Our pest-control crews treat house floors against termites by crawling beneath them. It is slow, dirty work, and impossible where the space is low. We need a small tethered four-wheeled robot that goes under the floor for them, shows the timber and sprays it. Our crews will carry it in by hand. Our own workshop will look after it with hand tools. We need 30 a year.

It runs on soil, gravel and concrete, in damp and in its own spray. The operator needs a view ahead for driving and a view along the spray, and must see where the spray will land. The aim must hold with the power off and survive a knock against a joist. Spraying must stop if the link fails. The crew must be able to see, without opening the robot, whether damp has reached the electronics. The workshop must be able to exchange the electronics without disturbing the drives.

Our console, tether and chemical hose exist already. The tether is 6.5 mm thick and 30 m long, with an aramid braid and an angled five-pole M12 plug. It carries 48 V and an RS-485 pair. The console receives pictures at 5.8 GHz. The hose ends in a 1/8 inch quick coupling.

| Target | Value |
|---|---|
| Height, everything folded | 180 mm at most |
| Width | 250 mm at most |
| Length, without tether and supply hose | 500 mm at most |
| Mass | 9 kg at most |
| Turns round within | 700 mm circle |
| Crosses a pipe lying on the ground | 22 mm |
| Speed | 0.2 m/s at least |
| Tether drag while driving | 30 N |
| Recovery pull on the tether | 350 N |
| Spray aim | 25° below level to 80° above, in 5 s |
| Load at the nozzle | 0.2 kg |
| Chemical pressure | 6 bar |
| Supply | 48 V, 150 W |
| Protection | IP65 |

# The design

**What a pipe on the ground asks of the wheels**

At the 9 kg limit each wheel carries 22 N. When a 130 mm wheel meets a 22 mm pipe, its axle stands 46 mm behind the contact point. Lifting it takes 22 N × 0.046 m = 1.0 N m, and a 145 mm wheel needs 1.1 N m. The tether adds 30 N / 4 × 0.0725 m = 0.54 N m. Each wheel therefore needs about 1.6 N m, with more in reserve.

The front wheels are 130 mm and the rear ones 145 mm. With 130 mm all round, the flange of the belly tray would hang 22.5 mm above the ground, only half a millimetre over the pipe. The larger rear wheels lift it to 28 mm. The chassis leans forward by 2.1°, and the controller runs the rear motors a tenth slower.

**Turning between floor posts**

Steered front wheels on this 200 mm wheelbase, turned 35°, would need a circle of more than 850 mm. Skid steering turns the robot about its own middle. The farthest point is the hose loop at the tail, 270 mm out, so the circle is 540 mm. No wheel can be asked for more than its grip. At a friction of 1 that is 22 N × 0.0725 m = 1.6 N m.

**Four motors across a 76 mm hull**

A 26 mm planetary gearmotor gives 0.9 N m at 74 rpm. Set directly on the axle it would fall short of the 1.1 N m climb, and the front pair would fill the place of the spray head. So the motors lie crosswise in a row on the hull's floor, two from each side, 1 mm apart at the closest. Each drives through 20, 54 and 40 teeth of module 1. The 2:1 step gives 37 rpm and, after losses, 1.6 N m, with 3 N m at peak.

The pinion pushes its shaft sideways with 0.9 / 0.010 / cos 20° = 96 N. I buy the gearhead with its output in ball bearings rated for 140 N. At peak the push is about 180 N, which is over that rating, so peaks are kept short: when an encoder shows its motor held back for 2 s, the controller takes that motor back to its rated torque. The maker must still confirm 180 N for that time, or the peak must drop to 2.3 N m at the wheel.

Each stainless axle runs in a 6900 bearing inside its gear and a 6001 outside it, 19 mm apart. The wheel's middle stands another 19 mm out, so the outer bearing carries twice the wheel load. Even the whole robot on one wheel puts only about 180 N on it.

**Three layers on each side**

An inner frame bolts to the hull, and a gear case closes over the frame. Gears mounted straight in the case would have to mesh blind as it closes. I put them on a separate 7 mm gear plate, where they are meshed in sight. The plate's dowels also line up each axle's two bearings, so their holes are placed from the bearing seats within a tolerance zone of 0.03 mm.

**Aiming the spray**

The head tilts on the front axle line between the two frames. It carries nozzle, camera, lamp and a laser that marks the aim. The nozzle's load asks for only 2 N × 0.066 m = 0.13 N m. A 10 rpm, 1 N m worm gearmotor drives the head 2:1, for 30°/s and 1.8 N m. A plain gearmotor would need a brake to hold the aim, while the worm locks itself.

A locked worm would take every knock. A tolerance ring under the tilt pinion therefore slips at 2.2 N m, which is 4.4 N m at the head or about 67 N at the nozzle tip. That lies above the drive's own 3 N m peak. The worm gearbox must stand the 2.2 N m too, over twice its rating, which is to be asked of its maker. After a slip the motor's encoder no longer tells the truth, so an absolute sensor is geared to the pinion beyond the clutch. It turns 248° from stop to stop, within one turn, so the head needs no homing.

The pinion's side push is 1 / 0.010 / cos 20° = 106 N, and 234 N as the clutch slips. The clutch hub has its own ball bearing for it.

**Keeping chemical and wiring apart**

Wires enter the head through the right trunnion and chemical through the left. A hose looped outside the head would save the rotary joint, but would hang where posts catch it. I use a rotary elbow in a lidded gallery of the left frame, which drains to the ground, so a leak reaches neither gears nor boards. The valve is closed at rest and stands in the open behind the hull. The joints of hull, housings and tray have 2 mm cords in grooves 1.55 mm deep, a squeeze of 22%. Each axle has a lip seal behind a labyrinth formed by the wheel.

**Hauling it out by the tether**

A bought sleeve with two collars is swaged on the braid and sits in a clamp under the tail plate. The pull passes by a collar. Friction on the jacket would depend on how tight and how wet the clamp is. The tether runs 22 mm below the middle of the plate, so 350 N bends it with 7.7 N m. At the first row of clamp screws 26 mm of the 4 mm plate remains, with a section modulus of 26 × 4² / 6 = 70 mm³. That gives 110 MPa, against a yield of about 275 MPa for 6061-T6. The bars over the window see about the same. Between clamp and plug the tether hangs in a slack loop, so the plug takes no pull.

**Boards, cables and views**

Converter, radio and two boards stand on a tray that leaves the belly after six screws. A deck hatch would compete with the camera and the handle. Every lead from the hull has a fold of slack, so it is plugged in below the hull. A polycarbonate window in the deck looks on to the upper board. Damp on the lower board, converter or radio stays out of sight, so a humidity card of 14 × 20 mm is glued under the window, in the air that they all share. Its spot changes colour at 60% humidity. The card hides a little of the upper board. Whether it tells a leak from a cold or humid day is to be tested. A fixed deck camera gives the driving view. With all five motors at their current limits the 24 V rail carries 4.5 A, or 108 W.

**Making thirty a year**

Casting or moulding tools would not pay at this number. Hull, frames, cases and head are milled from 6061-T6, wheels and hubs are turned, and lids and flat gaskets are laser-cut. This asks for inside corners with a cutter's radius and for work from few sides. Metal gears are hobbed from 42CrMo4. The rear tyres are polyurethane, turned and bonded on. Motors, bearings, seals, valve, fittings and cameras are bought.

**Order of assembly and service**

1. Fit the right frame to the hull, with tilt motor and valve.
2. Push in the closed head, then fit its gear train and lay the loom.
3. Fit the left frame, which traps the head, then the rotary elbow.
4. Add window with its humidity card, tail, deck camera, handle and feed tube. Water-test, then close the gallery.
5. Slide on each gear case with its meshed plate inside.
6. Plug in and close the tray, then fit wheels and tether.

**Check against the brief**

| Target | Verdict |
|---|---|
| Height 180 mm | Met: 161 mm over the aerials |
| Width 250 mm | Met: 218 mm |
| Length 500 mm | Met: about 435 mm over the hose loop |
| Mass 9 kg | Budget 8 kg; a sum of the pieces comes to about 7.9 kg; to be weighed |
| Turning circle 700 mm | 540 mm by geometry; to be tested on soil |
| 22 mm pipe | Clearance met with the head level: 24 mm at the lowest point; grip to be tested |
| Speed 0.2 m/s | Met: 0.25 m/s |
| Tether drag 30 N | Met by the drive: 4 × 1.6 / 0.0725 = 88 N of rated pull; the grip needs a friction of 30 / 78 = 0.38, to be tested on damp soil |
| Recovery pull 350 N | Met by calculation for a straight backward pull: 110 MPa in the tail plate; a steep pull is to be tested: straight up, 350 N × 0.085 m = 30 N m gives about 200 MPa where the plate leaves the hull, 56 mm wide, which is still below yield, but the weaker bars over the window may take a part of it |
| Aim | Met: 32° below level to 88° above; the asked 105° takes 3.5 s |
| Nozzle load 0.2 kg | Met: 0.13 N m of the drive's 1.8 N m |
| 6 bar; IP65 | Fittings rated 10 bar or more; sealing to be tested |
| 48 V, 150 W | Met: 108 W on the 24 V rail, about 130 W with a 90% converter and the tether's loss |
| Aim held; knock | Held by the worm; clutch to be tested |
| Spray stops on link failure | The valve closes at rest; the controller's response is to be tested |
| Views; sight of the spray's target | Two cameras and the laser give them; the only lamp turns with the head, so the light for driving is to be tested |
| Damp visible; boards exchangeable | Damp: the humidity card under the window stands for all the electronics, and is to be tested; boards: met, six screws |
| Hand tools | Enough for all that is screwed; pressed-in bearings need a press, so ask whether the workshop has one |
| Existing console, tether, hose | M12 socket, 1/8 inch coupler and 5.8 GHz radio are drawn; plug coding, coupling profile and video format are to be asked of the buyer |

Weak spots:

- With the head fully down the nozzle hangs about 14 mm above the ground. The controller raises the head to level or higher before driving.
- The nozzle reaches as far forward as the front treads and has no guard. One must be added, or the nozzle set back.
- Above about 27 mm a pipe grounds the belly, and the robot has to be hauled off by its tether.
- The handle pivots 61 mm behind the middle of the wheelbase, so the robot hangs nose down when carried. The pivot must move forward unless the buyer agrees to this.
- Some gear plates and cases will not go together on their dowels. Their four holes may each stand 0.015 mm off, 0.06 mm in all, and the dowels' play takes up only 0.02 mm. Such a case takes another plate; before release, one of its two holes must become a slot towards the other.

design.py (build123d, millimetres) builds the pieces and their assembly, and ends with product, the parts list, where each made piece names the folder of its shop programs. Its other words: bodies: what moves as one, the first standing still; joins: how the copies of a body hold; joints: a tree, each at 0 in the pose drawn; stops: copies that meet at the end of a range; couples: gears, screws, belts and cables; rolls: how it runs on the floor; cables: drawn only; order: each copy with the way it comes from, and how far; show: about six seconds of the product at work; along: threaded on before the wire is fixed; yearly: how many are made in a year; spec: the ratings, loads, sizes and flows of such a product; drives: what moves each axis; tools: tool points with their payload; tolerances: datums, sizes and fits that matter, by piece. Part 1 of 4:

FILE: design.py
"""Tethered four-wheeled underfloor termite-control robot."""

import functools
import math

from build123d import *


# The chassis' frame: X across (the robot's left is +X), Y backward, Z up from the plane of the axles.
# Names that end in _X are distances from the centre plane; pairs are (Y, Z).
LEFT, RIGHT = 1, -1
SIDES = (LEFT, RIGHT)

# Wheels
FRONT_D, REAR_D, WHEEL_W, WHEEL_X, WHEELBASE = 130, 145, 32, 77, 200
RIBS, RIB_H, RIB_W, RIB_ROOT = 30, 2, 4.5, 2.6
GROOVE_DEPTH, GROOVE_R = 2.6, 2.7
RIM_D, RIM_WALL, WEB, BOND = 130, 2.5, 2.5, 0.1
BOSS_D, WHEEL_SEAT, TREAD_EDGE = 50, 6, 1.5  # the seat is the wheel's thickness under its cap
RECESS_D, RECESS_DEPTH = 46, 22  # labyrinth over the seal carrier; its plain wall lets water run out again
DISC_D, DISC_T = 123, 1
CAP_T, BOLT_CIRCLE, PILOT_D = 4, 24, 16
HUB_D, HUB_X, PILOT_H = 32, 85, 2
AXLE_Y = WHEELBASE / 2
LEAN = math.degrees(math.asin((REAR_D - FRONT_D) / 2 / WHEELBASE))
HUB_FACE_X = WHEEL_X + RECESS_DEPTH
CORNERS = {"front left": (LEFT, -AXLE_Y), "front right": (RIGHT, -AXLE_Y), "rear left": (LEFT, AXLE_Y), "rear right": (RIGHT, AXLE_Y)}

# Side housings
FRAME_X, CASE_X, OUTER_X = 38, 56, 74
NOSE, TAIL, FRAME_TOP, CASE_TOP, RAIL_TOP = -142, 158, 56, 55, 75
BOTTOM, CHIN, CHIN_RUN = -40, -25, 20
UNDERSIDE = [(TAIL, CHIN), (TAIL - CHIN_RUN, BOTTOM), (NOSE + CHIN_RUN, BOTTOM), (NOSE, CHIN)]
FRAME_OUTLINE = [(NOSE, 23), (-96, FRAME_TOP), (18, FRAME_TOP), (50, RAIL_TOP), (150, RAIL_TOP), (TAIL, CASE_TOP), *UNDERSIDE]
CASE_OUTLINE = [(NOSE, 27), (-104, CASE_TOP), (TAIL, CASE_TOP), *UNDERSIDE]
JOINT_OUTLINE = [FRAME_OUTLINE[0], (-97, CASE_TOP), (TAIL, CASE_TOP), *UNDERSIDE]
EDGE_R, EDGE_BREAK, RAIL_ROOT = 2, 0.3, 6.5
SIDE_WALL, SIDE_WEB, SIDE_BOSS, SIDE_CORNER = 5, 3, 4, 3.2
CORD, CORD_GROOVE, CORD_DEPTH, CORD_R = 2, 2.5, 1.55, 4
TOP_SCREWS = [(-84 + 38 * k, 47) for k in range(7)]
LOW_SCREW_Z, MID_SCREW_Y = -32, 14
END_SCREWS = [(-118, 30), (150, -20), *[(y, LOW_SCREW_Z) for y in (-112, -80, 80, 102)]]
CASE_DOWELS = [(-130, -24), (150, -9)]
DOWEL_FLOAT = 0.3  # the front dowel locates the gear case; the rear one only clocks it, in a slot with this room each way
SCREW_SEAL_D, SCREW_SEAL_T, SCREW_SEAL_SEAT = 7.5, 1, 7.7  # the case screws pass inside the cord seal, so each has a bonded seal
DOWEL_D, DOWEL_L, DOWEL_DEPTH, DOWEL_TIGHT, DOWEL_SLIP = 3, 8, 4.5, 2.98, 3.02
DOWEL_DRILL = (DOWEL_D - 0.2, DOWEL_DEPTH + 0.6)  # diameter and depth
SHELF_X = {LEFT: 48, RIGHT: 47}  # the tops of the bosses and walls inside each frame
RELIEFS = {LEFT: [(-32, 18), (124, 18), (124, -26), (40, -26), (40, -4), (-32, -4)], RIGHT: [(24, 35), (124, 35), (124, -26), (66, -26), (66, -4), (24, -4)]}
RELIEF_DEPTH = 1.5  # it lightens the web, which stays shut between gears and boards
PLUG_AT, PLUG_D, PLUG_H = (-59, 42), 20, 8
PLUG_THREAD, PLUG_L, PLUG_BOSS_R, PLUG_SEAL = 6, 7.5, 6.5, 9
SEAL_SEAT = 1.2  # takes an O-ring of 1.5
AERIAL_X, AERIAL_Y, AERIAL_FLANGE, AERIAL_FLANGE_T, AERIAL_BOLTS = 67, 40, 10.5, 2, 9.5
AERIAL_SPIGOT, AERIAL_HOLE = 5, 5.1
COAX_D, COAX_BOSS_R, CASE_COAX, FRAME_COAX = 6, 5.5, (AERIAL_Y, 46), (AERIAL_Y, 41)  # a boss leads each aerial's coax past the gears
COAX_BUSH_BORE, COAX_BUSH_L = 4, 4  # a plastic bush lines its way through the frame, and passes its U.FL plug
MOTOR_HOLE_D = 26.6

# The wet gallery in the left frame: it shuts the feed tube and the rotary elbow off from gears and electrics, and drains to the ground. All
GALLERY_W, GALLERY_WALL, GALLERY_Z, GALLERY_END, GALLERY_BEND, GALLERY_LID_T = 7, 3, 29.5, 145, 20, 2
GALLERY_EAR, GALLERY_EAR_OFF, GALLERY_LOW_Y, GALLERY_HIGH_Y = 3.6, 2.5, [-66 + 53 * k for k in range(5)], (-30, 4, 88, 120)
FEED_X, FEED_HOLE_D, SWIVEL_SLOPE, WELL_SEAL = 44.1, 6.2, 60, 44
DRAIN_Y, DRAIN_D, DRAIN_RIB = -103, 5, 9

# The tilt bridge in the right frame: it carries the tilt idler, the clutch's bearing, and the head's loom in a lidded duct. All
BRIDGE_T, BRIDGE_BOSS_D, BRIDGE_PIN_L, BRIDGE_EAR, BRIDGE_RIM = 3, 11, 14, 4, 3.5
DUCT_W, DUCT_DEPTH, DUCT_WALL, DUCT_BEND, DUCT_LID_T = 6, 2, 3, 12, 0.8
DUCT_KNEE, LOOM_HOLE, LOOM_HOLE_D = (-84, 30), (2, 30), 9  # the loom's JST ZH plug, 3.4 x 5 in section, passes with its wires laid back
LOOM_BUSH_D, LOOM_BUSH_L, LINER_FIT = 10, 8, 0.1  # a plastic bush lines the loom's way through the tilt gear and through the frame
DUCT_SCREWS, BRIDGE_SCREW, BRIDGE_DOWELS = [(-74, 38), (-32, 38), (13, 30)], (-41, -16), [(-40, 38), (-46, -23)]
BRIDGE_LEG = [(-76, 28), (-74, 2), (-47, -29), (-35, -15), (-53, 2), (-55, 28)]
# The head's angle sensor stands on a pad of the bridge. Its gear meshes with the tilt pinion, beyond the clutch, and carries a magnet. All
SENSOR_TEETH, SENSOR_SLOPE, SENSOR_BORE, SENSOR_PLAY, SENSOR_GAP = 20, -7, 10, 0.1, 0.3
SENSOR_PAD, SENSOR_BODY, SENSOR_SPIGOT, SENSOR_HOLES = (13, 22), (11, 21, 3), 1, [(0, -8), (0, 8)]
MAGNET_D, MAGNET_T, MAGNET_FIT = 6, 2.5, 0.12
NOTCH_END, NOTCH_SLOPE, NOTCH_L, NOTCH_W = (4.2, 28), 35, 12, 3  # the sensor's lead joins the loom by a notch under the duct's lid

# Wheel drives, in the left gear plate's (Y, Z)
MODULE, BACKLASH, TOOTH_W = 1, 0.08, 6
PINION_TEETH, IDLER_TEETH, GEAR_TEETH, TILT_IDLER_TEETH = 20, 54, 40, 34
PLATE_X, PLATE_T, PLATE_END, PLATE_HALF, PLATE_TAB = 51, 7, 131, 24, 17
LEDGE_Y, LEDGE_W = 122.5, 9
PLATE_SCREWS = [*[(y, z) for y in (-127, 127) for z in (-11, 11)], (0, -19), (0, 19)]
PLATE_DOWELS = [(-127, 0), (127, 0)]
PLATE_POSITION = 0.03  # these dowels line up each axle's two bearings, so their holes are reamed in the set-up that bores the seats, within a zone this wide
PLATE_JACKS = [(-127, 5.5), (127, -5.5)]  # two M3 screws in these push the plate off its bearings and dowels
PLATE_RIM, WINDOW_R = 4, 5.5
PLATE_WINDOWS = [[(-92, -19), (-58, -19), (-58, 19), (-92, 19)], [(-52, -19), (-6, -19), (-6, 19), (-52, 19)],
                 [(6, -10), (38, -10), (54, 19), (6, 19)], [(40, -19), (92, -19), (92, 19), (61, 19)]]
MOTOR_D, MOTOR_Z, MOTOR_BOLTS, MOTOR_PILOT, MOTOR_SHAFT, MOTOR_FLAT = 26, -21, 20, 12, 6, 5.5
MOTOR_GEARBOX, MOTOR_CAN, MOTOR_ENCODER, MOTOR_REACH = 33, 38, 9, 19
MOTOR_Y = {-AXLE_Y: -47, AXLE_Y: 20}  # each motor stands 1 or more clear of the hull and of its neighbour
AXLE_D, SEAT_D, TRACK_D, COLLAR_D, COLLAR_W = 10, 12, 11.9, 15, 1  # the axle steps down outward: gear and bearing seat, seal track, hub seat
AXLE_BEARING, AXLE_BEARING_W, WHEEL_BEARING, WHEEL_BEARING_W = 22, 6, 28, 8  # 6900 in the gear plate, 6001 beside the wheel
KEY_L, HUB_KEY, GEAR_KEY = 10, (3, 1.8, 6.4), (4, 2.5, 7.8)  # DIN 6885: width, depth in the axle, and the keyway's top from the axis
SHIM_D, SHIM_T, AXLE_SHORT = 16, 1, 0.5  # the axle ends short of the hub's face, so that its screw clamps the hub on the shim
GEAR_HUB_D, GEAR_L = 20, 10.8  # 0.2 short of the room between collar and bearing
GEAR_HOLES, GEAR_HOLE_D, GEAR_HOLE_CIRCLE = 8, 5.5, 26.5
PINION_HUB_D, PINION_L, SET_SCREW, SET_SCREW_L, SET_SCREW_AT = 15, 12, 4, 5, 9
PIN_D, PIN_L, BUSH_D, BUSH_L, TILT_BUSH_L, IDLER_HUB_D, END_PLAY = 6, 16, 10, 10, 5, 16, 0.2
JOURNAL_D, PIN_SEAT_L, PIN_CHAMFER = PIN_D - 0.04, 5, 0.4  # a pressed bush closes to 6 H7, so the play is ground off its pin
IDLER_HOLES, IDLER_HOLE_D, IDLER_HOLE_CIRCLE = 6, 13, 33
CARRIER_D, CARRIER_L, CARRIER_SEAT, CARRIER_BOLTS = 44, 9, 4, 35  # the bearing stands out of its seat, and centres the carrier in the case
CARRIER_SEAL, CARRIER_GROOVE, CARRIER_GROOVE_DEPTH = 41, 1.5, 0.8
SEAL_D, SEAL_W, LIP_D = 22, 4, 19
BEARING_FIT, PIN_FIT, BUSH_FIT, SEAL_FIT = 0.01, 0.03, 0.03, 0.2  # interference
AXLE_SEAT, WHEEL_BEARING_SEAT, PIN_HOLE = AXLE_BEARING - BEARING_FIT, WHEEL_BEARING - BEARING_FIT, PIN_D - PIN_FIT
PLATE_FACE_X = PLATE_X + PLATE_T
GEAR_X = PLATE_FACE_X + COLLAR_W
WHEEL_BEARING_X = OUTER_X + CARRIER_SEAT - WHEEL_BEARING_W
AXLE_X = PLATE_FACE_X - AXLE_BEARING_W
AXLE_L = HUB_FACE_X + PILOT_H - AXLE_SHORT - AXLE_X
GEAR_KEY_X, HUB_KEY_X = GEAR_X + GEAR_L / 2, HUB_X + 7
FRAME_FLOOR_X, CASE_FLOOR_X = FRAME_X + SIDE_WEB, OUTER_X - SIDE_WEB

# Head, in its own frame: it looks along -Y, and Z is up when it is level
HEAD_AXIS, TILT, TILT_RANGE, STOP_MARGIN = (-AXLE_Y, 0), 20, (-30, 90), 2
DRUM_D, HEAD_X, CHEEK_T, DRUM_GAP = 74, 22, 7, 0.5
HEAD_FRONT, HEAD_BACK, HEAD_TOP, HEAD_BOTTOM, HEAD_R = -34, 24, 20, -25, 2
COVER_FRONT, COVER_T = -26.5, 2
COVER_SCREWS = [*[(x, y) for x in (-10, 10) for y in (-15.5, 0, 15.5)], (-19, -23.5), (19, -23.5)]
BEZEL_H, BEZEL_T, BEZEL_EDGE, LENS_X, CONE_D, APERTURE = 22, 7, 1, 9, 15.5, 10
BEZEL_SCREWS = [(x, z) for x in (-19, 0, 19) for z in (-8, 8)]
NOZZLE_Z, NOZZLE_L, LASER_X, LASER_D = -17.5, 30, -11.5, 6
POCKET_X, POCKET_Y, POCKET_FLOOR, POCKET_BAY = 7, 13, -9, (-16, 11, -3)  # wiring room, and its bay's X, X, Y
PANE_D, PANE_T, PANE_SEAT, CAMERA_D, LAMP_L, LASER_L = 16, 2, 3.5, 12, 6, 16
PANE_CORD, HEAD_CAMERA_L, CAMERA_FLAT, CAMERA_SCREW_Y = 2, 16, 5.5, -22  # a set screw on the camera's flat keeps it upright
CHEEK_SCREWS = [(-20, 11), (20, 11), (-8, -19), (8, -19)]
CHEEK_PILOT, CHEEK_PILOT_H, CHEEK_SEAT, RISER_X = 20, 1.8, 3, 13
TRUNNION_D, TRUNNION_BORE, TRUNNION_BEARING, TRUNNION_BEARING_W, TRUNNION_X = 25, 12, 37, 7, 33
TRUNNION_END_X, TRUNNION_BOLTS, NECK_D, NECK_GROOVE, BEARING_LIP = 38.5, 18.5, 28, 25.6, 33
STOP_R, STOP_SLOT, RING_BOLTS, RING_SEAL, TRUNNION_PLAY = 23.5, 3.4, 56, 66, 0.1
TILT_SHAFT, TILT_GEAR_X, TILT_GEAR_W, TILT_BORE = (-38, 9), 41.5, 5, LOOM_BUSH_D
CLUTCH_D, CLUTCH_BORE, CLUTCH_FIT = 10, 11.5, 0.04  # a tolerance ring between hub and pinion slips when the head is knocked
CLUTCH_JOURNAL, CLUTCH_BEARING, CLUTCH_BEARING_W, CLUTCH_FLANGE = 17, 23, 4, (24.5, 0.8)  # an F6703 takes the pinion's side load off the motor's shaft
CLUTCH_HEAD_D, CLUTCH_SEAT = CLUTCH_JOURNAL - 0.03, CLUTCH_BEARING - BEARING_FIT  # the hub slides into it
WORM_BUSH_D, WORM_BUSH_H = 10, 0.8
TILT_HOLE_D = WORM_BUSH_D + 0.03  # the frame pilots the motor by its bush, in line with that bearing
WORM_BOX, WORM_END, WORM_HOLES = (46, 32, 25), 14.5, [(u, v) for u in (-25, 8) for v in (-9, 9)]
G18 = 9.73  # ISO 228 G1/8
RING_X, FRAME_SEAT = HEAD_X + CHEEK_T + DRUM_GAP, TRUNNION_X + TRUNNION_BEARING_W - FRAME_X
STOP_MID = sum(TILT_RANGE) / 2
STOP_HALF = (TILT_RANGE[1] - TILT_RANGE[0]) / 2 + STOP_MARGIN

# Hull and deck
HULL_WALL, HULL_RIB, HULL_CORNER, DRUM_ROOM = 4.5, 4, 5.5, 1.5
HULL_END, LOW_DECK, DECK, BROW_Y, BROW_Z, SLOPE = 140, 30, 50, -56, 14, (-19, 8)
HULL_CHIN, HULL_HEEL = (-68, -27), 4
BOX_SCREW_Y = (17, 54)
HULL_SCREWS = [(-63, -31), (0, -31), (131, -30), (132, 41), *[(y, 41) for y in BOX_SCREW_Y]]  # the last two ribs also take the camera box's screws
HULL_DOWELS = [(69, 42), (132, 20)]
SOCKET_Z, SOCKET_THREAD = 30, 16  # M16 x 1.5 for an M12 A socket
DECK_PLATE_W, DECK_PLATE_T, DECK_PLATE_RUN, DECK_SCREWS = 56, 1.5, 31, [(-22, -30), (22, -30)]
DECK_SEAL = 7  # each deck screw has an O-ring under the plate, and a bonded seal under its head
WINDOW_X, WINDOW_Y, WINDOW_LAP, WINDOW_T, GASKET_T = 29, (79, 123), 4, 2, 1
WINDOW_BARS, WINDOW_CROSS, BAR_W = 12, 103, 3
SQUEEZED = 0.8 * GASKET_T
FOAM_T, FOAM_SQUEEZED, WINDOW_DECK = 3, 2, 7  # the window's gasket takes up the tolerance of the sheet
CARD, CARD_AT = (14, 20, 0.5), (21, 90.5)  # the humidity card under the window is seen between the tail plate's bars
TAIL_T, TAIL_FRONT, TAIL_ROOT, TAIL_WAIST, TAIL_TIP = 4, 64, 28, 164, (14, 231)
TAIL_SCREWS = [(x, y) for x in (-23, 0, 23) for y in (69, 133)]
CLAMP_SCREW_X, CLAMP_SCREW_Y, CLAMP_X, CLAMP_Y, CLAMP_CAP_T = 7.5, (219, 226), (-25, 12), (214, 232), 10
TETHER_D, COUPLER_Y, COUPLER_Z, HOSE_X = 6.5, 225, 43, -15
M12_ELBOW, M12_LEG, M12_SWING = 19.5, 30, 15  # the tether's plug is angled, and points down beside the valve's plug
SLACK_DROP, SLACK_W, SLACK_Y = 52, 45, 189  # from there to the clamp the tether hangs in a slack loop, so that no pull reaches the plug
FERRULE_D, FERRULE_COLLAR, CLAMP_GAP = 9, (13, 3), 1  # a collar bears on each end of the clamp, and the gap lets the cap tighten
CLAMP_Z, CAP_Z = SOCKET_Z + CLAMP_GAP / 2, SOCKET_Z - CLAMP_GAP / 2
BOX_X, BOX_Y, BOX_H, BOX_EDGE, BOX_LID_T = 17.5, (18, 56), 22, 2, 1.5
BOX_FLANGE_X, BOX_FLANGE_Y, BOX_FLANGE_T = 26, (13, 58), 2
BOX_SCREWS, LID_SCREWS = [(x, y) for x in (-22, 22) for y in BOX_SCREW_Y], [(x, y) for x in (-13.5, 13.5) for y in (21.5, 52.5)]
BOX_LENS_Z, BOX_CONE_D, BOX_CAMERA_SCREW = 12.5, 17, 11.5
BOX_POCKET, BOX_CABLE_Y = (14.5, 24, 50), 41  # X, Y, Y
HOLDER = (BOX_POCKET[0] - 0.2, 10, 9)  # half width, depth and half height of the block that holds the box's pane and camera
LENS_D, LENS_L, CAMERA_BOARD, CAMERA_BACK, CAMERA_HOLES = 10, 6, (22, 1.2, 17), (12, 1.5, 8), [(-9, -6), (9, 6)]

# The belly tray, which brings converter, radio, boards and all their plugs out of the hull. All
TRAY_X, TRAY_Y, TRAY_R, TRAY_PLAY, TRAY_SEAL = 32, (66, 126), 5.5, 0.3, 2.25
TRAY_T, FLANGE_T, FLANGE_X, FLANGE_Y, FLANGE_EDGE = 8, 2.5, 37.5, (54, 138), 1
TRAY_SCREWS, TRAY_RIB = [(x, y) for x in (-24, 0, 24) for y in (59.5, 132.5)], (61, -34.5)
BOARD_W, BOARD_T, BOARD_R, BOARD_Y, BOARD_BACK = 62, 1.6, 3, 98.5, 24.5
BOARD_FRONT = {"Drive board": -31.5, "Control board": -24.5}  # the motors' plugs stand clear of the upper board
BOARD_HOLES = [(x, y) for x in (-27, 27) for y in (-20.5, 20.5)]
COAX_HOLE, COAX_HOLE_D = (25, -3), 6  # both coaxes go to the radio through the drive board, so that the belly's edge can't pinch them
POST_L, LOWER_STUD, UPPER_STUD = 25, 4, 6
BRICK, BRICK_AT, BRICK_HOLES = (37, 58, 12), (-5, 96), [(x, y) for x in (-13.1, 13.1) for y in (-23.6, 23.6)]  # quarter-brick pattern
BRICK_PORTS, BRICK_PLUG, BRICK_PLUG_Y = (-11.5, 11.5), (8, 13, 8), 17
RADIO, RADIO_AT, RADIO_HOLES = (17, 34, 8), (22.5, BOARD_Y), [(0, -6), (0, 12)]
MOTOR_ROW, CONTROL_ROW = -28, -21
MOTOR_PORTS = {corner: (x, MOTOR_ROW) for corner, x in zip(CORNERS, (-7.5, 22.5, -22.5, 7.5))}
TILT_PORT, SUPPLY_PORT, RIBBON_PORT = (-15, -5.5), (16.5, 13), (-5, 19.5)
CONTROL_PORTS = {"Head": (7, (-13.5, CONTROL_ROW)), "Valve": (2, (-1, CONTROL_ROW)), "Camera": (3, (7.5, CONTROL_ROW)), "Radio": (6, (21, 11)), "Data": (4, (17.5, 21)),
                 "Sensor": (3, (17.5, CONTROL_ROW))}  # no two of these plugs have the same series and number of poles
JST = {"PH": (2, 8, 2), "ZH": (1.5, 5.6, 1)}  # pitch, mated height, amperes
SERIES = {use: "ZH" if use in ("Head", "Sensor") else "PH" for use in ("Motor", "Tilt", *CONTROL_PORTS)}  # the small plugs pass the loom's bushes
PORT_H, SUPPLY_H, RIBBON_H = JST["PH"][1], 9.8, 7
TRAY_BOTTOM = BOTTOM - FLANGE_T
TRAY_TOP = TRAY_BOTTOM + TRAY_T
DRIVE_BOARD_Z = TRAY_TOP + POST_L
CONTROL_BOARD_Z = DRIVE_BOARD_Z + BOARD_T + POST_L

# Handle and tubes
PIVOT, KNOB_D, KNOB_H = (61, 66), 16, 5
PIVOT_D, PIVOT_THREAD, WAVE_T, WAVE_GAP = 8, 5, 0.5, 0.7
ARM_L, ARM_W, ARM_T, GRIP_D, FOOT_W = 69, 14, 6, 12, 8
ARM_X = FRAME_X - WAVE_GAP - ARM_T
HANDLE_SWING = 189.5
TUBE_D, TUBE_BORE, TUBE_BEND, BARB_D, BORE, FITTING_STOP = 6, 4, 14, 4.3, 2.5, 3
ARCH_TOP, ARCH_R, TIE_W, TIE_HOLE = (166, 73), 25, 2.5, 4

# The valve stands in the open behind the hull, on the right frame. All
VALVE_Y, VALVE_W, VALVE_T, VALVE_Z, COIL_L, INLET_Z = 149, 15, 12, (4, 26), 20, 17
VALVE_SCREWS, VALVE_SOCKET, VALVE_THREAD = [(VALVE_Y + y, 8) for y in (-4, 4)], (-9, 2), 10  # M10 x 1 for an M8 socket
VALVE_X, VALVE_BACK = VALVE_T / 2 - FRAME_X, VALVE_Y + VALVE_W / 2

# All screws go in with medium threadlocker
# Standard fasteners: pitch, tap drill and clearance drill; head diameter, head height and key
THREADS = {2: (0.4, 1.6, 2.4), 2.5: (0.45, 2.05, 2.9), 3: (0.5, 2.5, 3.4), 4: (0.7, 3.3, 4.5), 5: (0.8, 4.2, 5.5), 6: (1, 5, 6.6),
           G18: (0.907, 8.8, 10), VALVE_THREAD: (1, 9, 11), SOCKET_THREAD: (1.5, 14.5, 17)}
HEADS = {"ISO4762": {2: (3.8, 2, 1.5), 2.5: (4.5, 2.5, 2), 3: (5.5, 3, 2.5), 4: (7, 4, 3)},
         "ISO7380": {3: (5.7, 1.65, 2), 5: (9.5, 2.75, 3)},
         "ISO10642": {2.5: (5.6, 1.55, 1.5), 3: (6.72, 1.86, 2), 4: (8.96, 2.48, 2.5)},
         "ISO7045": {2: (4, 1.6, 1.2)},
         "ISO4026": {3: (3, 0, 1.5), 4: (4, 0, 2)}}
SCREWS = {
    "Hull screw": ("ISO4762", 4, 10), "Case screw": ("ISO7380", 3, 25), "Gear plate screw": ("ISO4762", 3, 12),
    "Motor screw": ("ISO4762", 3, 8), "Carrier screw": ("ISO4762", 2.5, 8), "Pinion set screw": ("ISO4026", SET_SCREW, SET_SCREW_L),
    "Axle screw": ("ISO7380", 5, 8), "Wheel screw": ("ISO10642", 4, 16),
    "Ring screw": ("ISO10642", 3, 8), "Tilt motor screw": ("ISO10642", 3, 6), "Tilt gear screw": ("ISO10642", 3, 12),
    "Cheek screw": ("ISO10642", 3, 12), "Bezel screw": ("ISO4762", 2, 8), "Head cover screw": ("ISO7045", 2, 6),
    "Passage plug": ("ISO4026", 4, 4), "Laser set screw": ("ISO4026", 3, 4), "Camera set screw": ("ISO4026", 3, 12),
    "Valve screw": ("ISO7380", 3, 16), "Gallery screw": ("ISO10642", 2.5, 8), "Duct screw": ("ISO7380", 3, 8), "Bridge screw": ("ISO10642", 3, 8),
    "Radio screw": ("ISO4762", 2.5, 12), "Converter screw": ("ISO7380", 3, 16), "Tray screw": ("ISO10642", 3, 8), "Board screw": ("ISO7380", 3, 6),
    "Deck screw": ("ISO7380", 3, 6), "Camera box screw": ("ISO7380", 3, 6), "Camera lid screw": ("ISO7045", 2, 5),
    "Camera screw": ("ISO4762", 2, 8), "Tail screw": ("ISO7380", 3, 10), "Clamp screw": ("ISO7380", 3, 10),
    "Clamp cap screw": ("ISO7380", 3, 30), "Grip screw": ("ISO10642", 4, 12),
    "Sensor screw": ("ISO7045", 2, 6), "Holder screw": ("ISO7045", 2, 5), "Aerial screw": ("ISO4762", 2, 5),
}
# Blind tapped holes: thread and depth
HULL_TAP, TAIL_TAP, BOX_TAP, LID_TAP = (4, 8.2), (3, 7), (3, 5.5), (2, 3.8)
CASE_TAP, PLATE_TAP, CARRIER_TAP, WHEEL_TAP, AXLE_TAP, GRIP_TAP = (3, 8), (3, 6), (2.5, 5.8), (4, 8), (5, 8.5), (4, 8)
COVER_TAP, BEZEL_TAP, CHEEK_TAP, TRUNNION_TAP, RING_TAP = (2, 4.3), (2, 4), (3, 5.8), (3, 5), (3, 5.8)
PORT_TAP, VALVE_TAP, SWIVEL_TAP, PASSAGE_TAP, COUPLER_TAP, NOZZLE_TAP = (5, 5), (3, 5), (5, 5.2), (4, 5.2), (G18, 5.5), (G18, 7)
GALLERY_TAP, BRIDGE_TAP, TRAY_TAP, POST_TAP, RADIO_TAP = (2.5, 6), (3, 5.8), (3, 6.3), (3, 4.8), (2.5, 4.8)
SENSOR_TAP, HOLDER_TAP, AERIAL_TAP = (2, 3.8), (2, 5), (2, 3.6)
BASE = (Align.CENTER, Align.CENTER, Align.MIN)
HANG = (Align.CENTER, Align.CENTER, Align.MAX)


# ---------------------------------------------------------------- layout and shared features

def polar(r, angle, about=(0, 0)):
    return about[0] + r * math.cos(math.radians(angle)), about[1] + r * math.sin(math.radians(angle))


def bearing_to(a, b):
    return math.degrees(math.atan2(b[1] - a[1], b[0] - a[0]))


def bolt_circle(d, about=(0, 0), count=4, first=45):
    return [polar(d / 2, first + 360 * k / count, about) for k in range(count)]


def shifted(spots, by):
    return [(x + by[0], y + by[1]) for x, y in spots]


def idler_centre(gear, pinion, teeth):
    """The upper of the two places where an idler meshes with both the gear and the pinion."""
    a, b, span = MODULE * (GEAR_TEETH + teeth) / 2, MODULE * (PINION_TEETH + teeth) / 2, math.dist(gear, pinion)
    swing = math.degrees(math.acos((a * a + span * span - b * b) / (2 * a * span)))
    return max((polar(a, bearing_to(gear, pinion) + way * swing, gear) for way in (1, -1)), key=lambda p: p[1])


def meshing(centre, turn, teeth, mate, mate_teeth):
    """How far a gear at mate is turned to mesh with the one at centre."""
    line = bearing_to(centre, mate)
    return line + 180 + 180 / mate_teeth + (line - turn) * teeth / mate_teeth


MOTORS = {u: (y, MOTOR_Z) for u, y in MOTOR_Y.items()}
IDLERS = {u: idler_centre((u, 0), motor, IDLER_TEETH) for u, motor in MOTORS.items()}
TILT_IDLER = idler_centre(HEAD_AXIS, TILT_SHAFT, TILT_IDLER_TEETH)
SENSOR_AXIS = polar(MODULE * (PINION_TEETH + SENSOR_TEETH) / 2, SENSOR_SLOPE, TILT_SHAFT)
SENSOR_SCREWS = shifted(SENSOR_HOLES, SENSOR_AXIS)
RING_SCREWS = bolt_circle(RING_BOLTS, HEAD_AXIS, first=45 - STOP_MID)
TILT_SCREWS = [(TILT_SHAFT[0] - u, TILT_SHAFT[1] + v) for u, v in WORM_HOLES]
GALLERY_KNEE = (HEAD_AXIS[0] + GALLERY_Z / math.tan(math.radians(SWIVEL_SLOPE)), GALLERY_Z)


def case_screws(side):
    return [*TOP_SCREWS, *END_SCREWS, (-side * MID_SCREW_Y, LOW_SCREW_Z)]


def on_x(x, out, spots):
    """Places on a face square to X, whose outside is toward out (1 or -1); likewise on_y and on_z."""
    return [Location(Plane((x, y, z), x_dir=(0, out, 0), z_dir=(out, 0, 0))) for y, z in spots]


def on_y(y, out, spots):
    return [Location(Plane((x, y, z), x_dir=(1, 0, 0), z_dir=(0, out, 0))) for x, z in spots]


def on_z(z, out, spots):
    return [Location(Plane((x, y, z), x_dir=(1, 0, 0), z_dir=(0, 0, out))) for x, y in spots]


def drill(places, d, depth):
    with Locations(*places):
        Cylinder(d / 2, depth, align=HANG, mode=Mode.SUBTRACT)


def tap_drill_depth(d, depth):
    return round(depth + 2 * THREADS[d][0] + 0.2, 1)


def tap(places, d, depth):
    """Blind tapped holes: the thread, and the tap drill's hole beyond it."""
    drill(places, d, depth)
    drill(places, THREADS[d][1], tap_drill_depth(d, depth))


def dowel_holes(places, d):
    """Blind reamed holes, and the drill's hole beyond them."""
    drill(places, d, DOWEL_DEPTH)
    drill(places, *DOWEL_DRILL)


def clear(places, d, depth):
    drill(places, THREADS[d][2], depth)


def cone(places, d, small):
    with Locations(*places):
        Cone(small / 2, d / 2, (d - small) / 2, align=HANG, mode=Mode.SUBTRACT)


def lead_in(places, d):
    cone(places, d + 2 * EDGE_BREAK, d)


def sunk_d(d):
    return round(HEADS["ISO10642"][d][0], 2)


def countersink(places, d, depth):
    clear(places, d, depth)
    cone(places, sunk_d(d), THREADS[d][2])


def counterbore_size(d):
    head, high, _ = HEADS["ISO4762"][d]
    return round(head + 0.45, 1), high + 0.2


def counterbore(places, d, depth):
    clear(places, d, depth)
    drill(places, *counterbore_size(d))


def outline(points, radius=0):
    with BuildSketch() as sketch:
        area = sum(a[0] * b[1] - b[0] * a[1] for a, b in zip(points, [*points[1:], points[0]]))
        Polygon(*(points if area > 0 else points[::-1]), align=None)
        if radius:
            fillet(sketch.vertices(), radius)
    return sketch.sketch


def block(x0, x1, y0, y1, radius=0):
    return outline([(x0, y0), (x1, y0), (x1, y1), (x0, y1)], radius)


def discs(spots, radius):
    return [Pos(*spot) * Face(Wire.make_circle(radius)) for spot in spots]


def grown(sketch, by):
    shape = Sketch([Face(face.outer_wire().offset_2d(by)) for face in sketch.faces()])
    islands = [Face(wire.offset_2d(-by)) for face in sketch.faces() for wire in face.inner_wires()]
    return shape - islands if islands else shape


def milled(room, radius):
    """The room with the corner radius that a cutter leaves."""
    return grown(grown(room, -radius), radius)


def blended(shape, radius):
    """The shape with the radius that a cutter leaves in its inside corners."""
    return grown(grown(shape, radius), -radius)


def oblong(a, b, width):
    with BuildSketch() as slot:
        SlotCenterPoint((Vector(a) + Vector(b)) / 2, a, width)
    return slot.sketch


def band(points, width, radius):
    """A round-ended strip along a line with rounded corners."""
    with BuildSketch() as strip:
        with BuildLine():
            FilletPolyline(*points, radius=radius)
            offset(amount=width / 2)
        make_face()
    return strip.sketch


def profile_points(profile):
    """A turned piece's (diameter, z) corners; a third number chamfers that corner."""
    points = []
    for before, corner, after in zip([profile[-1], *profile], profile, [*profile[1:], profile[0]]):
        here = Vector(corner[0] / 2, corner[1])
        ways = [(Vector(other[0] / 2, other[1]) - here).normalized() for other in (before, after)]
        points += [here + way * corner[2] for way in ways] if len(corner) == 3 else [here]
    return [(2 * p.X, p.Y) for p in points]


def turned(profile):
    return Plane.XZ * outline([(d / 2, z) for d, z in profile_points(profile)])


def gear_outline(teeth):
    """Involute spur teeth of 20 degrees, the first on +X."""
    pitch, pressure = MODULE * teeth / 2, math.radians(20)
    base, root, tip = pitch * math.cos(pressure), pitch - 1.25 * MODULE, pitch + MODULE
    involute = lambda angle: math.tan(angle) - angle
    half = lambda r: math.degrees((math.pi * MODULE / 2 - BACKLASH) / (2 * pitch) + involute(pressure) - involute(math.acos(min(base / r, 1))))
    start, edges = max(base, root), []
    for k in range(teeth):
        mid = 360 * k / teeth
        for way in (-1, 1):
            edges.append(Edge.make_three_point_arc(*[polar(r, mid + way * half(r)) for r in (start, pitch, tip)]))
            if root < base:
                edges.append(Edge.make_line(polar(root, mid + way * half(root)), polar(base, mid + way * half(base))))
        edges.append(Edge.make_three_point_arc(*[polar(tip, mid + way * half(tip)) for way in (-1, 0, 1)]))
        edges.append(Edge.make_three_point_arc(*[polar(root, mid + a) for a in (half(root), 180 / teeth, 360 / teeth - half(root))]))
    return Wire(edges)


def tip_d(teeth):
    return MODULE * (teeth + 2)


def cut_teeth(teeth, z, width):
    """Hobs the teeth into a turned blank."""
    gaps = Face(Wire.make_circle(tip_d(teeth) / 2 + 1), [gear_outline(teeth)])
    extrude(Pos(0, 0, z) * gaps, amount=width, dir=(0, 0, 1), mode=Mode.SUBTRACT)


def across(sketch, x0, x1, mode=Mode.ADD):
    """Extrudes a sketch in (Y, Z) from x0 to x1."""
    extrude(Plane.YZ.offset(x0) * sketch, amount=abs(x1 - x0), dir=(math.copysign(1, x1 - x0), 0, 0), mode=mode)


def upright(sketch, z0, z1, mode=Mode.ADD):
    """Extrudes a sketch in (X, Y) from z0 to z1."""
    extrude(Pos(0, 0, z0) * sketch, amount=abs(z1 - z0), dir=(0, 0, math.copysign(1, z1 - z0)), mode=mode)


def groove(path, width=CORD_GROOVE):
    return grown(path, width / 2) - grown(path, -width / 2)


# ---------------------------------------------------------------- wheels

FLOOR_D = FRONT_D - 2 * RIB_H
HOLLOW_D, HOLLOW_BOSS, SLEEVE_D = FLOOR_D - 2 * RIM_WALL - 1, 55, RECESS_D + 2 * RIM_WALL  # the disc is bonded to rim and sleeve, and seals the hollow
CAP_SEAT_D, CAP_AT = BOSS_D + 0.4, RECESS_DEPTH + WHEEL_SEAT
FRONT_WHEEL_PROFILE = [(PILOT_D, RECESS_DEPTH, 0.5), (RECESS_D, RECESS_DEPTH), (RECESS_D, DISC_T), (DISC_D, DISC_T), (DISC_D, 0),
                       (FRONT_D, 0, TREAD_EDGE), (FRONT_D, WHEEL_W, TREAD_EDGE), (CAP_SEAT_D, WHEEL_W, 0.3), (CAP_SEAT_D, CAP_AT), (PILOT_D, CAP_AT)]
REAR_RIM_PROFILE = [(PILOT_D, RECESS_DEPTH, 0.5), (RECESS_D, RECESS_DEPTH), (RECESS_D, 0, 0.5), (RIM_D, 0, 0.8), (RIM_D, WHEEL_W, 0.5),
                    (PILOT_D, WHEEL_W)]
TYRE_PROFILE = [(RIM_D + BOND, 0, 0.5), (REAR_D, 0, TREAD_EDGE), (REAR_D, WHEEL_W, TREAD_EDGE), (RIM_D + BOND, WHEEL_W, 0.5)]
HUB_L = HUB_FACE_X - HUB_X
HUB_PROFILE = [(AXLE_D + 0.01, 0, 0.3), (HUB_D, 0, 0.5), (HUB_D, HUB_L, 0.5), (PILOT_D - 0.05, HUB_L), (PILOT_D - 0.05, HUB_L + PILOT_H, 0.3),
               (AXLE_D + 0.01, HUB_L + PILOT_H)]
CAP_PROFILE = [(0, 0), (BOSS_D, 0, 0.3), (BOSS_D, CAP_T, 0.8), (0, CAP_T)]
WHEEL_BOLTS = bolt_circle(BOLT_CIRCLE)


def rib_gap():
    """The gap after the rib on +X: the centres of its two root radii, and where they meet the flanks and the floor."""
    side, reach = RIB_W / 2 + RIB_ROOT, FLOOR_D / 2 + RIB_ROOT
    inset, pitch = math.degrees(math.asin(side / reach)), 360 / RIBS
    centres = [polar(reach, inset), polar(reach, pitch - inset)]
    flanks = [polar(RIB_ROOT, -90, centres[0]), polar(RIB_ROOT, pitch + 90, centres[1])]
    return centres, flanks, [polar(FLOOR_D / 2, inset), polar(FLOOR_D / 2, pitch - inset)]


def rib_gaps():
    (centres, flanks, feet), pitch = rib_gap(), 360 / RIBS
    with BuildSketch() as gap:
        with BuildLine():
            ThreePointArc(flanks[0], polar(RIB_ROOT, -135, centres[0]), feet[0])
            ThreePointArc(feet[0], polar(FLOOR_D / 2, pitch / 2), feet[1])
            ThreePointArc(feet[1], polar(RIB_ROOT, pitch + 135, centres[1]), flanks[1])
            Line(flanks[1], flanks[0])
        make_face()
    return [Rot(0, 0, pitch * k) * gap.sketch for k in range(RIBS)]


def annulus(inner, outer):
    with BuildSketch() as ring:
        Circle(outer / 2)
        Circle(inner / 2, mode=Mode.SUBTRACT)
    return ring.sketch


def front_hollows():
    """The hollow round the sleeve and round the boss: (sketch, Z of its top, Z of its floor)."""
    return [(annulus(SLEEVE_D, HOLLOW_D), DISC_T, CAP_AT - WEB), (annulus(HOLLOW_BOSS, HOLLOW_D), CAP_AT - WEB, WHEEL_W - WEB)]


def rear_dish():
    return annulus(BOSS_D, RIM_D - 2 * RIM_WALL)


def make_front_wheel():
    with BuildPart() as wheel:
        revolve(turned(FRONT_WHEEL_PROFILE), Axis.Z)
        for hollow in front_hollows():
            upright(*hollow, Mode.SUBTRACT)
        gaps = rib_gaps()
        with BuildSketch():
            add(gaps)
        extrude(amount=WHEEL_W, mode=Mode.SUBTRACT)
        clear(on_z(CAP_AT, 1, WHEEL_BOLTS), 4, WHEEL_SEAT)
    return wheel.part


def make_wheel_disc():
    with BuildPart() as disc:
        with BuildSketch():
            Circle(DISC_D / 2 - 2 * BOND)
            Circle(RECESS_D / 2, mode=Mode.SUBTRACT)
        extrude(amount=DISC_T)
    return disc.part


def make_rear_rim():
    with BuildPart() as rim:
        revolve(turned(REAR_RIM_PROFILE), Axis.Z)
        drill(on_z(WHEEL_W, 1, [(0, 0)]), RIM_D - 2 * RIM_WALL, WHEEL_W - CAP_AT)
        upright(rear_dish(), WEB, WHEEL_W, Mode.SUBTRACT)
        clear(on_z(CAP_AT, 1, WHEEL_BOLTS), 4, WHEEL_SEAT)
    return rim.part


def make_rear_tyre():
    with BuildPart() as tyre:
        revolve(turned(TYRE_PROFILE), Axis.Z)
        with BuildSketch():
            with PolarLocations(REAR_D / 2 - GROOVE_DEPTH + GROOVE_R, RIBS, 180 / RIBS):
                Circle(GROOVE_R)
        extrude(amount=WHEEL_W, mode=Mode.SUBTRACT)
    return tyre.part


def keyway(key, length):
    """Broaches a hub's keyway on +X, DIN 6885."""
    width, _, top = key
    upright(block(0, top, -width / 2, width / 2), 0, length, Mode.SUBTRACT)


def make_hub():
    with BuildPart() as hub:
        revolve(turned(HUB_PROFILE), Axis.Z)
        keyway(HUB_KEY, HUB_L + PILOT_H)
        tap(on_z(HUB_L, 1, WHEEL_BOLTS), *WHEEL_TAP)
    return hub.part


def make_hub_cap():
    with BuildPart() as cap:
        revolve(turned(CAP_PROFILE), Axis.Z)
        countersink(on_z(CAP_T, 1, WHEEL_BOLTS), 4, CAP_T)
    return cap.part


# ---------------------------------------------------------------- wheel drives

COLLAR_END, SEAT_END, TRACK_END = GEAR_X - AXLE_X, WHEEL_BEARING_X + WHEEL_BEARING_W - AXLE_X, HUB_X - SHIM_T - AXLE_X
AXLE_PROFILE = [(0, 0), (AXLE_D, 0, 0.5), (AXLE_D, AXLE_BEARING_W), (COLLAR_D, AXLE_BEARING_W), (COLLAR_D, COLLAR_END), (SEAT_D, COLLAR_END),
                (SEAT_D, SEAT_END), (TRACK_D, SEAT_END), (TRACK_D, TRACK_END, 0.3), (AXLE_D, TRACK_END), (AXLE_D, AXLE_L, 0.8), (0, AXLE_L)]
SEAL_AT = CARRIER_L - SEAL_W
CARRIER_PROFILE = [(WHEEL_BEARING_SEAT, 0, 0.4), (CARRIER_D, 0, 0.3), (CARRIER_D, CARRIER_L, 1), (SEAL_D, CARRIER_L, 0.5), (SEAL_D, SEAL_AT), (LIP_D, SEAL_AT),
                   (LIP_D, CARRIER_SEAT), (WHEEL_BEARING_SEAT, CARRIER_SEAT)]
PINION_PROFILE = [(MOTOR_SHAFT + 0.01, 0, 0.3), (tip_d(PINION_TEETH), 0, 0.3), (tip_d(PINION_TEETH), TOOTH_W + 0.5, 0.3), (PINION_HUB_D, TOOTH_W + 0.5),
                  (PINION_HUB_D, PINION_L, 0.3), (MOTOR_SHAFT + 0.01, PINION_L)]
GEAR_PROFILE = [(SEAT_D + 0.01, 0, 0.3), (tip_d(GEAR_TEETH), 0, 0.3), (tip_d(GEAR_TEETH), TOOTH_W, 0.3), (GEAR_HUB_D, TOOTH_W),
                (GEAR_HUB_D, GEAR_L, 1.5), (SEAT_D + 0.01, GEAR_L)]
CLUTCH_HEAD = TILT_GEAR_W + END_PLAY
CLUTCH_PROFILE = [(MOTOR_SHAFT + 0.01, 0, 0.3), (CLUTCH_D, 0, 0.3), (CLUTCH_D, CLUTCH_HEAD), (CLUTCH_HEAD_D, CLUTCH_HEAD), (CLUTCH_HEAD_D, PINION_L, 0.3),
                  (MOTOR_SHAFT + 0.01, PINION_L, 0.3)]
TILT_PINION_PROFILE = [(CLUTCH_BORE, 0, 0.3), (tip_d(PINION_TEETH), 0, 0.3), (tip_d(PINION_TEETH), TILT_GEAR_W, 0.3), (CLUTCH_BORE, TILT_GEAR_W, 0.3)]
IDLER_X, TILT_IDLER_X = PLATE_FACE_X + END_PLAY, FRAME_FLOOR_X + END_PLAY
IDLER_TEETH_AT, TILT_IDLER_TEETH_AT = GEAR_X - IDLER_X, TILT_GEAR_X - TILT_IDLER_X


def idler_profile(teeth, start, width, length):
    return [(BUSH_D, 0, 0.3), (IDLER_HUB_D, 0), (IDLER_HUB_D, start), (tip_d(teeth), start, 0.3), (tip_d(teeth), start + width, 0.3),
            (IDLER_HUB_D, start + width), (IDLER_HUB_D, length), (BUSH_D, length)]


IDLER_PROFILE = idler_profile(IDLER_TEETH, IDLER_TEETH_AT, TOOTH_W, CASE_FLOOR_X - END_PLAY - IDLER_X)
TILT_IDLER_PROFILE = idler_profile(TILT_IDLER_TEETH, TILT_IDLER_TEETH_AT, TILT_GEAR_W, SHELF_X[RIGHT] - END_PLAY - TILT_IDLER_X)
TILT_CLAMP_AT, TILT_TEETH_AT = TRUNNION_X + TRUNNION_BEARING_W - TRUNNION_END_X, TILT_GEAR_X - TRUNNION_END_X
TILT_GEAR_L = TILT_TEETH_AT + TILT_GEAR_W
TILT_GEAR_PROFILE = [(TILT_BORE, 0, 0.5), (TRUNNION_D - 0.02, 0, 0.3), (TRUNNION_D - 0.02, TILT_CLAMP_AT), (NECK_D, TILT_CLAMP_AT), (NECK_D, TILT_TEETH_AT),
                     (tip_d(GEAR_TEETH), TILT_TEETH_AT, 0.3), (tip_d(GEAR_TEETH), TILT_GEAR_L, 0.3), (TILT_BORE, TILT_GEAR_L, 0.5)]


KEY_SEATS = [(GEAR_KEY, GEAR_KEY_X, SEAT_D), (HUB_KEY, HUB_KEY_X, AXLE_D)]

def key_seat(key, x):
    with BuildSketch() as seat:
        with Locations((0, x - AXLE_X)):
            SlotOverall(KEY_L, key[0], rotation=90)
    return seat.sketch


def make_axle():
    with BuildPart() as axle:
        revolve(turned(AXLE_PROFILE), Axis.Z)
        for key, x, d in KEY_SEATS:
            across(key_seat(key, x), d / 2 - key[1], d, Mode.SUBTRACT)
        tap(on_z(AXLE_L, 1, [(0, 0)]), *AXLE_TAP)
    return axle.part


def make_seal_carrier():
    with BuildPart() as carrier:
        revolve(turned(CARRIER_PROFILE), Axis.Z)
        tap(on_z(0, -1, bolt_circle(CARRIER_BOLTS)), *CARRIER_TAP)
    return carrier.part


def make_pinion():
    with BuildPart() as pinion:
        revolve(turned(PINION_PROFILE), Axis.Z)
        cut_teeth(PINION_TEETH, 0, TOOTH_W + 0.5)
        drill(on_x(PINION_HUB_D / 2, 1, [(0, SET_SCREW_AT)]), SET_SCREW, PINION_HUB_D / 2)
    return pinion.part


def make_clutch_hub():
    with BuildPart() as hub:
        revolve(turned(CLUTCH_PROFILE), Axis.Z)
        drill(on_x(CLUTCH_HEAD_D / 2, 1, [(0, SET_SCREW_AT)]), SET_SCREW, CLUTCH_HEAD_D / 2)
    return hub.part


def make_tilt_pinion():
    with BuildPart() as pinion:
        revolve(turned(TILT_PINION_PROFILE), Axis.Z)
        cut_teeth(PINION_TEETH, 0, TILT_GEAR_W)
    return pinion.part


def make_idler():
    with BuildPart() as idler:
        revolve(turned(IDLER_PROFILE), Axis.Z)
        cut_teeth(IDLER_TEETH, IDLER_TEETH_AT, TOOTH_W)
        with PolarLocations(IDLER_HOLE_CIRCLE / 2, IDLER_HOLES):
            Hole(IDLER_HOLE_D / 2)
    return idler.part


def pin_profile(seat, length):
    """A seat that is pressed in, and the journal beyond it."""
    return [(0, 0), (PIN_D, 0, PIN_CHAMFER), (PIN_D, seat), (JOURNAL_D, seat), (JOURNAL_D, length, PIN_CHAMFER), (0, length)]


def make_idler_pin():
    with BuildPart() as pin:
        revolve(turned(pin_profile(PIN_SEAT_L, PIN_L)), Axis.Z)
    return pin.part


def make_axle_gear():
    with BuildPart() as gear:
        revolve(turned(GEAR_PROFILE), Axis.Z)
        cut_teeth(GEAR_TEETH, 0, TOOTH_W)
        keyway(GEAR_KEY, GEAR_L)
        with PolarLocations(GEAR_HOLE_CIRCLE / 2, GEAR_HOLES, 180 / GEAR_HOLES):
            Hole(GEAR_HOLE_D / 2)
    return gear.part


def make_tilt_idler():
    with BuildPart() as idler:
        revolve(turned(TILT_IDLER_PROFILE), Axis.Z)
        cut_teeth(TILT_IDLER_TEETH, TILT_IDLER_TEETH_AT, TILT_GEAR_W)
    return idler.part


def make_tilt_gear():
    with BuildPart() as gear:
        revolve(turned(TILT_GEAR_PROFILE), Axis.Z)
        cut_teeth(GEAR_TEETH, TILT_TEETH_AT, TILT_GEAR_W)
        countersink(on_z(TILT_GEAR_L, 1, bolt_circle(TRUNNION_BOLTS)), 3, TILT_GEAR_L)
    return gear.part


PLATE_PINS = list(IDLERS.values())
PLATE_BORES = [(-AXLE_Y, 0), (AXLE_Y, 0)]
PLATE_MOTOR_BOLTS = [spot for motor in MOTORS.values() for spot in bolt_circle(MOTOR_BOLTS, motor)]
PLATE_LIP, PLATE_LOBE, MOTOR_SEAT = 19, 13.5, MOTOR_PILOT + 0.03


@functools.cache
def plate_outline():
    waist = LEDGE_Y - 10
    half = [(PLATE_END, -PLATE_TAB), (PLATE_END, PLATE_TAB), (waist + 10, PLATE_TAB), (waist, PLATE_HALF)]
    upper = [*half[1:], *[(-y, z) for y, z in half[:0:-1]]]
    shape = outline([*upper, *[(y, -z) for y, z in upper[::-1]]], 4) + discs(MOTORS.values(), PLATE_LOBE)
    return blended(shape, HULL_CORNER)


@functools.cache
def plate_windows():
    """They lighten the plate, and take the tilt drive's clutch and the boss of its bridge."""
    bosses = [*discs(PLATE_BORES, AXLE_BEARING / 2 + PLATE_RIM), *discs(MOTORS.values(), MOTOR_D / 2 + PLATE_RIM / 2), *discs(PLATE_PINS, IDLER_HUB_D / 2)]
    return [milled(outline(window) - bosses, WINDOW_R) for window in PLATE_WINDOWS]


def make_gear_plate():
    with BuildPart() as plate:
        upright(plate_outline(), 0, PLATE_T)
        drill(on_z(PLATE_T, 1, PLATE_BORES), AXLE_SEAT, AXLE_BEARING_W)
        drill(on_z(PLATE_T, 1, PLATE_BORES), PLATE_LIP, PLATE_T)
        lead_in(on_z(PLATE_T, 1, PLATE_BORES), AXLE_SEAT)
        drill(on_z(PLATE_T, 1, MOTORS.values()), MOTOR_SEAT, PLATE_T)
        lead_in(on_z(0, -1, MOTORS.values()), MOTOR_SEAT)
        counterbore(on_z(PLATE_T, 1, PLATE_MOTOR_BOLTS), 3, PLATE_T)
        drill(on_z(PLATE_T, 1, PLATE_PINS), PIN_HOLE, PLATE_T)
        dowel_holes(on_z(PLATE_T, 1, PLATE_DOWELS), DOWEL_TIGHT)
        clear(on_z(PLATE_T, 1, PLATE_SCREWS), 3, PLATE_T)
        drill(on_z(PLATE_T, 1, PLATE_JACKS), 3, PLATE_T)
        for window in plate_windows():
            upright(window, 0, PLATE_T, Mode.SUBTRACT)
    return plate.part


# ---------------------------------------------------------------- side housings

@functools.cache
def joint_path():
    """The centre line of the cord seal between frame and gear case."""
    return milled(grown(outline(JOINT_OUTLINE), -SIDE_WALL / 2), CORD_R)


@functools.cache
def housing_room(side):
    return grown(outline(JOINT_OUTLINE), -SIDE_WALL) - discs([*case_screws(side), *CASE_DOWELS], SIDE_BOSS)


WELL_R = BEARING_LIP / 2
GALLERY_SCREWS = [*bolt_circle(2 * (WELL_R + GALLERY_EAR_OFF), HEAD_AXIS, 3, 0),
                  *[(y, GALLERY_Z + way * (GALLERY_W / 2 + GALLERY_EAR_OFF)) for way, row in ((-1, GALLERY_LOW_Y), (1, GALLERY_HIGH_Y)) for y in row]]


def gallery(more=0):
    """The tube's channel and the well round the rotary elbow."""
    return band([HEAD_AXIS, GALLERY_KNEE, (GALLERY_END, GALLERY_Z)], GALLERY_W + 2 * more, GALLERY_BEND) + discs([HEAD_AXIS], WELL_R + more)


@functools.cache
def gallery_outline():
    return gallery(GALLERY_WALL) + discs(GALLERY_SCREWS, GALLERY_EAR)


def bridge_bosses():
    """Ribs under the top wall and two posts carry the tilt bridge."""
    (front, z), (rear, _), post = DUCT_SCREWS
    ribs = [block(y0 - SIDE_BOSS, y1 + SIDE_BOSS, z - SIDE_BOSS, RAIL_TOP, SIDE_BOSS - 0.1) for y0, y1 in ((front, front), (BRIDGE_DOWELS[0][0], rear))]
    return [*ribs, *discs([post], SIDE_BOSS), oblong(BRIDGE_SCREW, BRIDGE_DOWELS[1], 2 * SIDE_BOSS)]


@functools.cache
def frame_rooms(side):
    """The frame's room level by level: (sketch, X of its floor)."""
    if side == LEFT:
        half, dowel = GALLERY_W / 2 + GALLERY_WALL, HULL_DOWELS[0]
        own = [gallery_outline(), block(GALLERY_END, TAIL, GALLERY_Z - half, GALLERY_Z + half), block(dowel[0] - SIDE_BOSS, dowel[0] + SIDE_BOSS, GALLERY_Z, dowel[1]),
               block(DRAIN_Y - DRAIN_RIB / 2, DRAIN_Y + DRAIN_RIB / 2, BOTTOM, 0), block(PLUG_AT[0] - PLUG_BOSS_R, TOP_SCREWS[1][0], GALLERY_Z, RAIL_TOP)]
    else:
        y, z = VALVE_SCREWS[0]
        own = [*bridge_bosses(), block(y - SIDE_BOSS, TAIL + SIDE_BOSS, z - SIDE_BOSS, z + SIDE_BOSS, SIDE_BOSS - 0.1)]
    lower = housing_room(side) - [*own, *discs(HULL_DOWELS, SIDE_BOSS), *discs([PLUG_AT], PLUG_BOSS_R)]
    return [(milled(housing_room(side), SIDE_CORNER), SHELF_X[side]), (milled(lower, SIDE_CORNER), FRAME_FLOOR_X)]


def relief(side):
    return outline(RELIEFS[side], HULL_CORNER + 1)


def frame_seals(side):
    """The centre lines of the grooves on the hull's side; on the left a second ring shuts the well off from the ring's screws."""
    return [hull_path(), *[discs([HEAD_AXIS], d / 2)[0] for d in ((RING_SEAL, WELL_SEAL) if side == LEFT else (RING_SEAL,))]]


def frame_outline():
    with BuildSketch() as shape:
        add(outline(FRAME_OUTLINE))
        fillet(shape.vertices().sort_by_distance(FRAME_OUTLINE[2])[0], RAIL_ROOT)
        fillet([vertex for vertex in shape.vertices() if (round(vertex.X), round(vertex.Y)) in FRAME_OUTLINE], EDGE_R)
    return shape.sketch


def motor_holes(side):
    return [(side * y, z) for y, z in MOTORS.values()]


DRAIN_DEPTH = -BOTTOM - WELL_R + 2


def cable_hole(side, spot, d):
    """A hole through the frame's web, with both edges broken."""
    drill(on_x(side * FRAME_FLOOR_X, side, [spot]), d, SIDE_WEB)
    lead_in([*on_x(side * FRAME_FLOOR_X, side, [spot]), *on_x(side * FRAME_X, -side, [spot])], d)


def make_frame(side):
    inner, outer, floor, shelf = side * FRAME_X, side * CASE_X, side * FRAME_FLOOR_X, side * SHELF_X[side]
    with BuildPart() as frame:
        across(frame_outline(), inner, outer)
        for room, x in frame_rooms(side):
            across(room, outer, side * x, Mode.SUBTRACT)
        across(groove(joint_path()), outer, outer - side * CORD_DEPTH, Mode.SUBTRACT)
        for path in frame_seals(side):
            across(groove(path), inner, inner + side * CORD_DEPTH, Mode.SUBTRACT)
        drill(on_x(inner, -side, [HEAD_AXIS]), TRUNNION_BEARING, FRAME_SEAT)
        lead_in(on_x(inner, -side, [HEAD_AXIS]), TRUNNION_BEARING)
        drill(on_x(inner, -side, [HEAD_AXIS]), BEARING_LIP, SIDE_WEB)
        across(relief(side), inner, inner + side * RELIEF_DEPTH, Mode.SUBTRACT)
        dowel_holes(on_x(inner, -side, HULL_DOWELS), DOWEL_TIGHT)
        drill(on_x(inner, -side, [PLUG_AT]), PLUG_THREAD, SHELF_X[side] - FRAME_X)
        drill(on_x(inner, -side, [PLUG_AT]), PLUG_SEAL, SEAL_SEAT)
        drill(on_x(inner, -side, [PIVOT]), PIVOT_D, CASE_X - FRAME_X)
        countersink(on_x(floor, side, RING_SCREWS), 3, SIDE_WEB)
        clear(on_x(floor, side, HULL_SCREWS), 4, SIDE_WEB)
        drill(on_x(floor, side, motor_holes(side)), MOTOR_HOLE_D, SIDE_WEB)
        cable_hole(side, FRAME_COAX, COAX_D)
        tap(on_x(outer, side, case_screws(side)), *CASE_TAP)
        dowel_holes(on_x(outer, side, CASE_DOWELS), DOWEL_TIGHT)
        if side == LEFT:
            across(gallery(), shelf, floor, Mode.SUBTRACT)
            tap(on_x(shelf, side, GALLERY_SCREWS), *GALLERY_TAP)
            drill(on_y(TAIL, 1, [(FEED_X, GALLERY_Z)]), FEED_HOLE_D, TAIL - GALLERY_END)
            drill(on_z(BOTTOM, -1, [(FEED_X, DRAIN_Y)]), DRAIN_D, DRAIN_DEPTH)
        else:
            tap(on_x(inner, -side, VALVE_SCREWS), *VALVE_TAP)
            tap(on_x(shelf, side, [*DUCT_SCREWS, BRIDGE_SCREW]), *BRIDGE_TAP)
            dowel_holes(on_x(shelf, side, BRIDGE_DOWELS), DOWEL_TIGHT)
            cable_hole(side, LOOM_HOLE, LOOM_BUSH_D)
            drill(on_x(floor, side, [TILT_SHAFT]), TILT_HOLE_D, SIDE_WEB)
            lead_in(on_x(inner, -side, [TILT_SHAFT]), TILT_HOLE_D)
            countersink(on_x(floor, side, TILT_SCREWS), 3, SIDE_WEB)
    return frame.part


def make_left_frame():
    return make_frame(LEFT)


def make_right_frame():
    return make_frame(RIGHT)
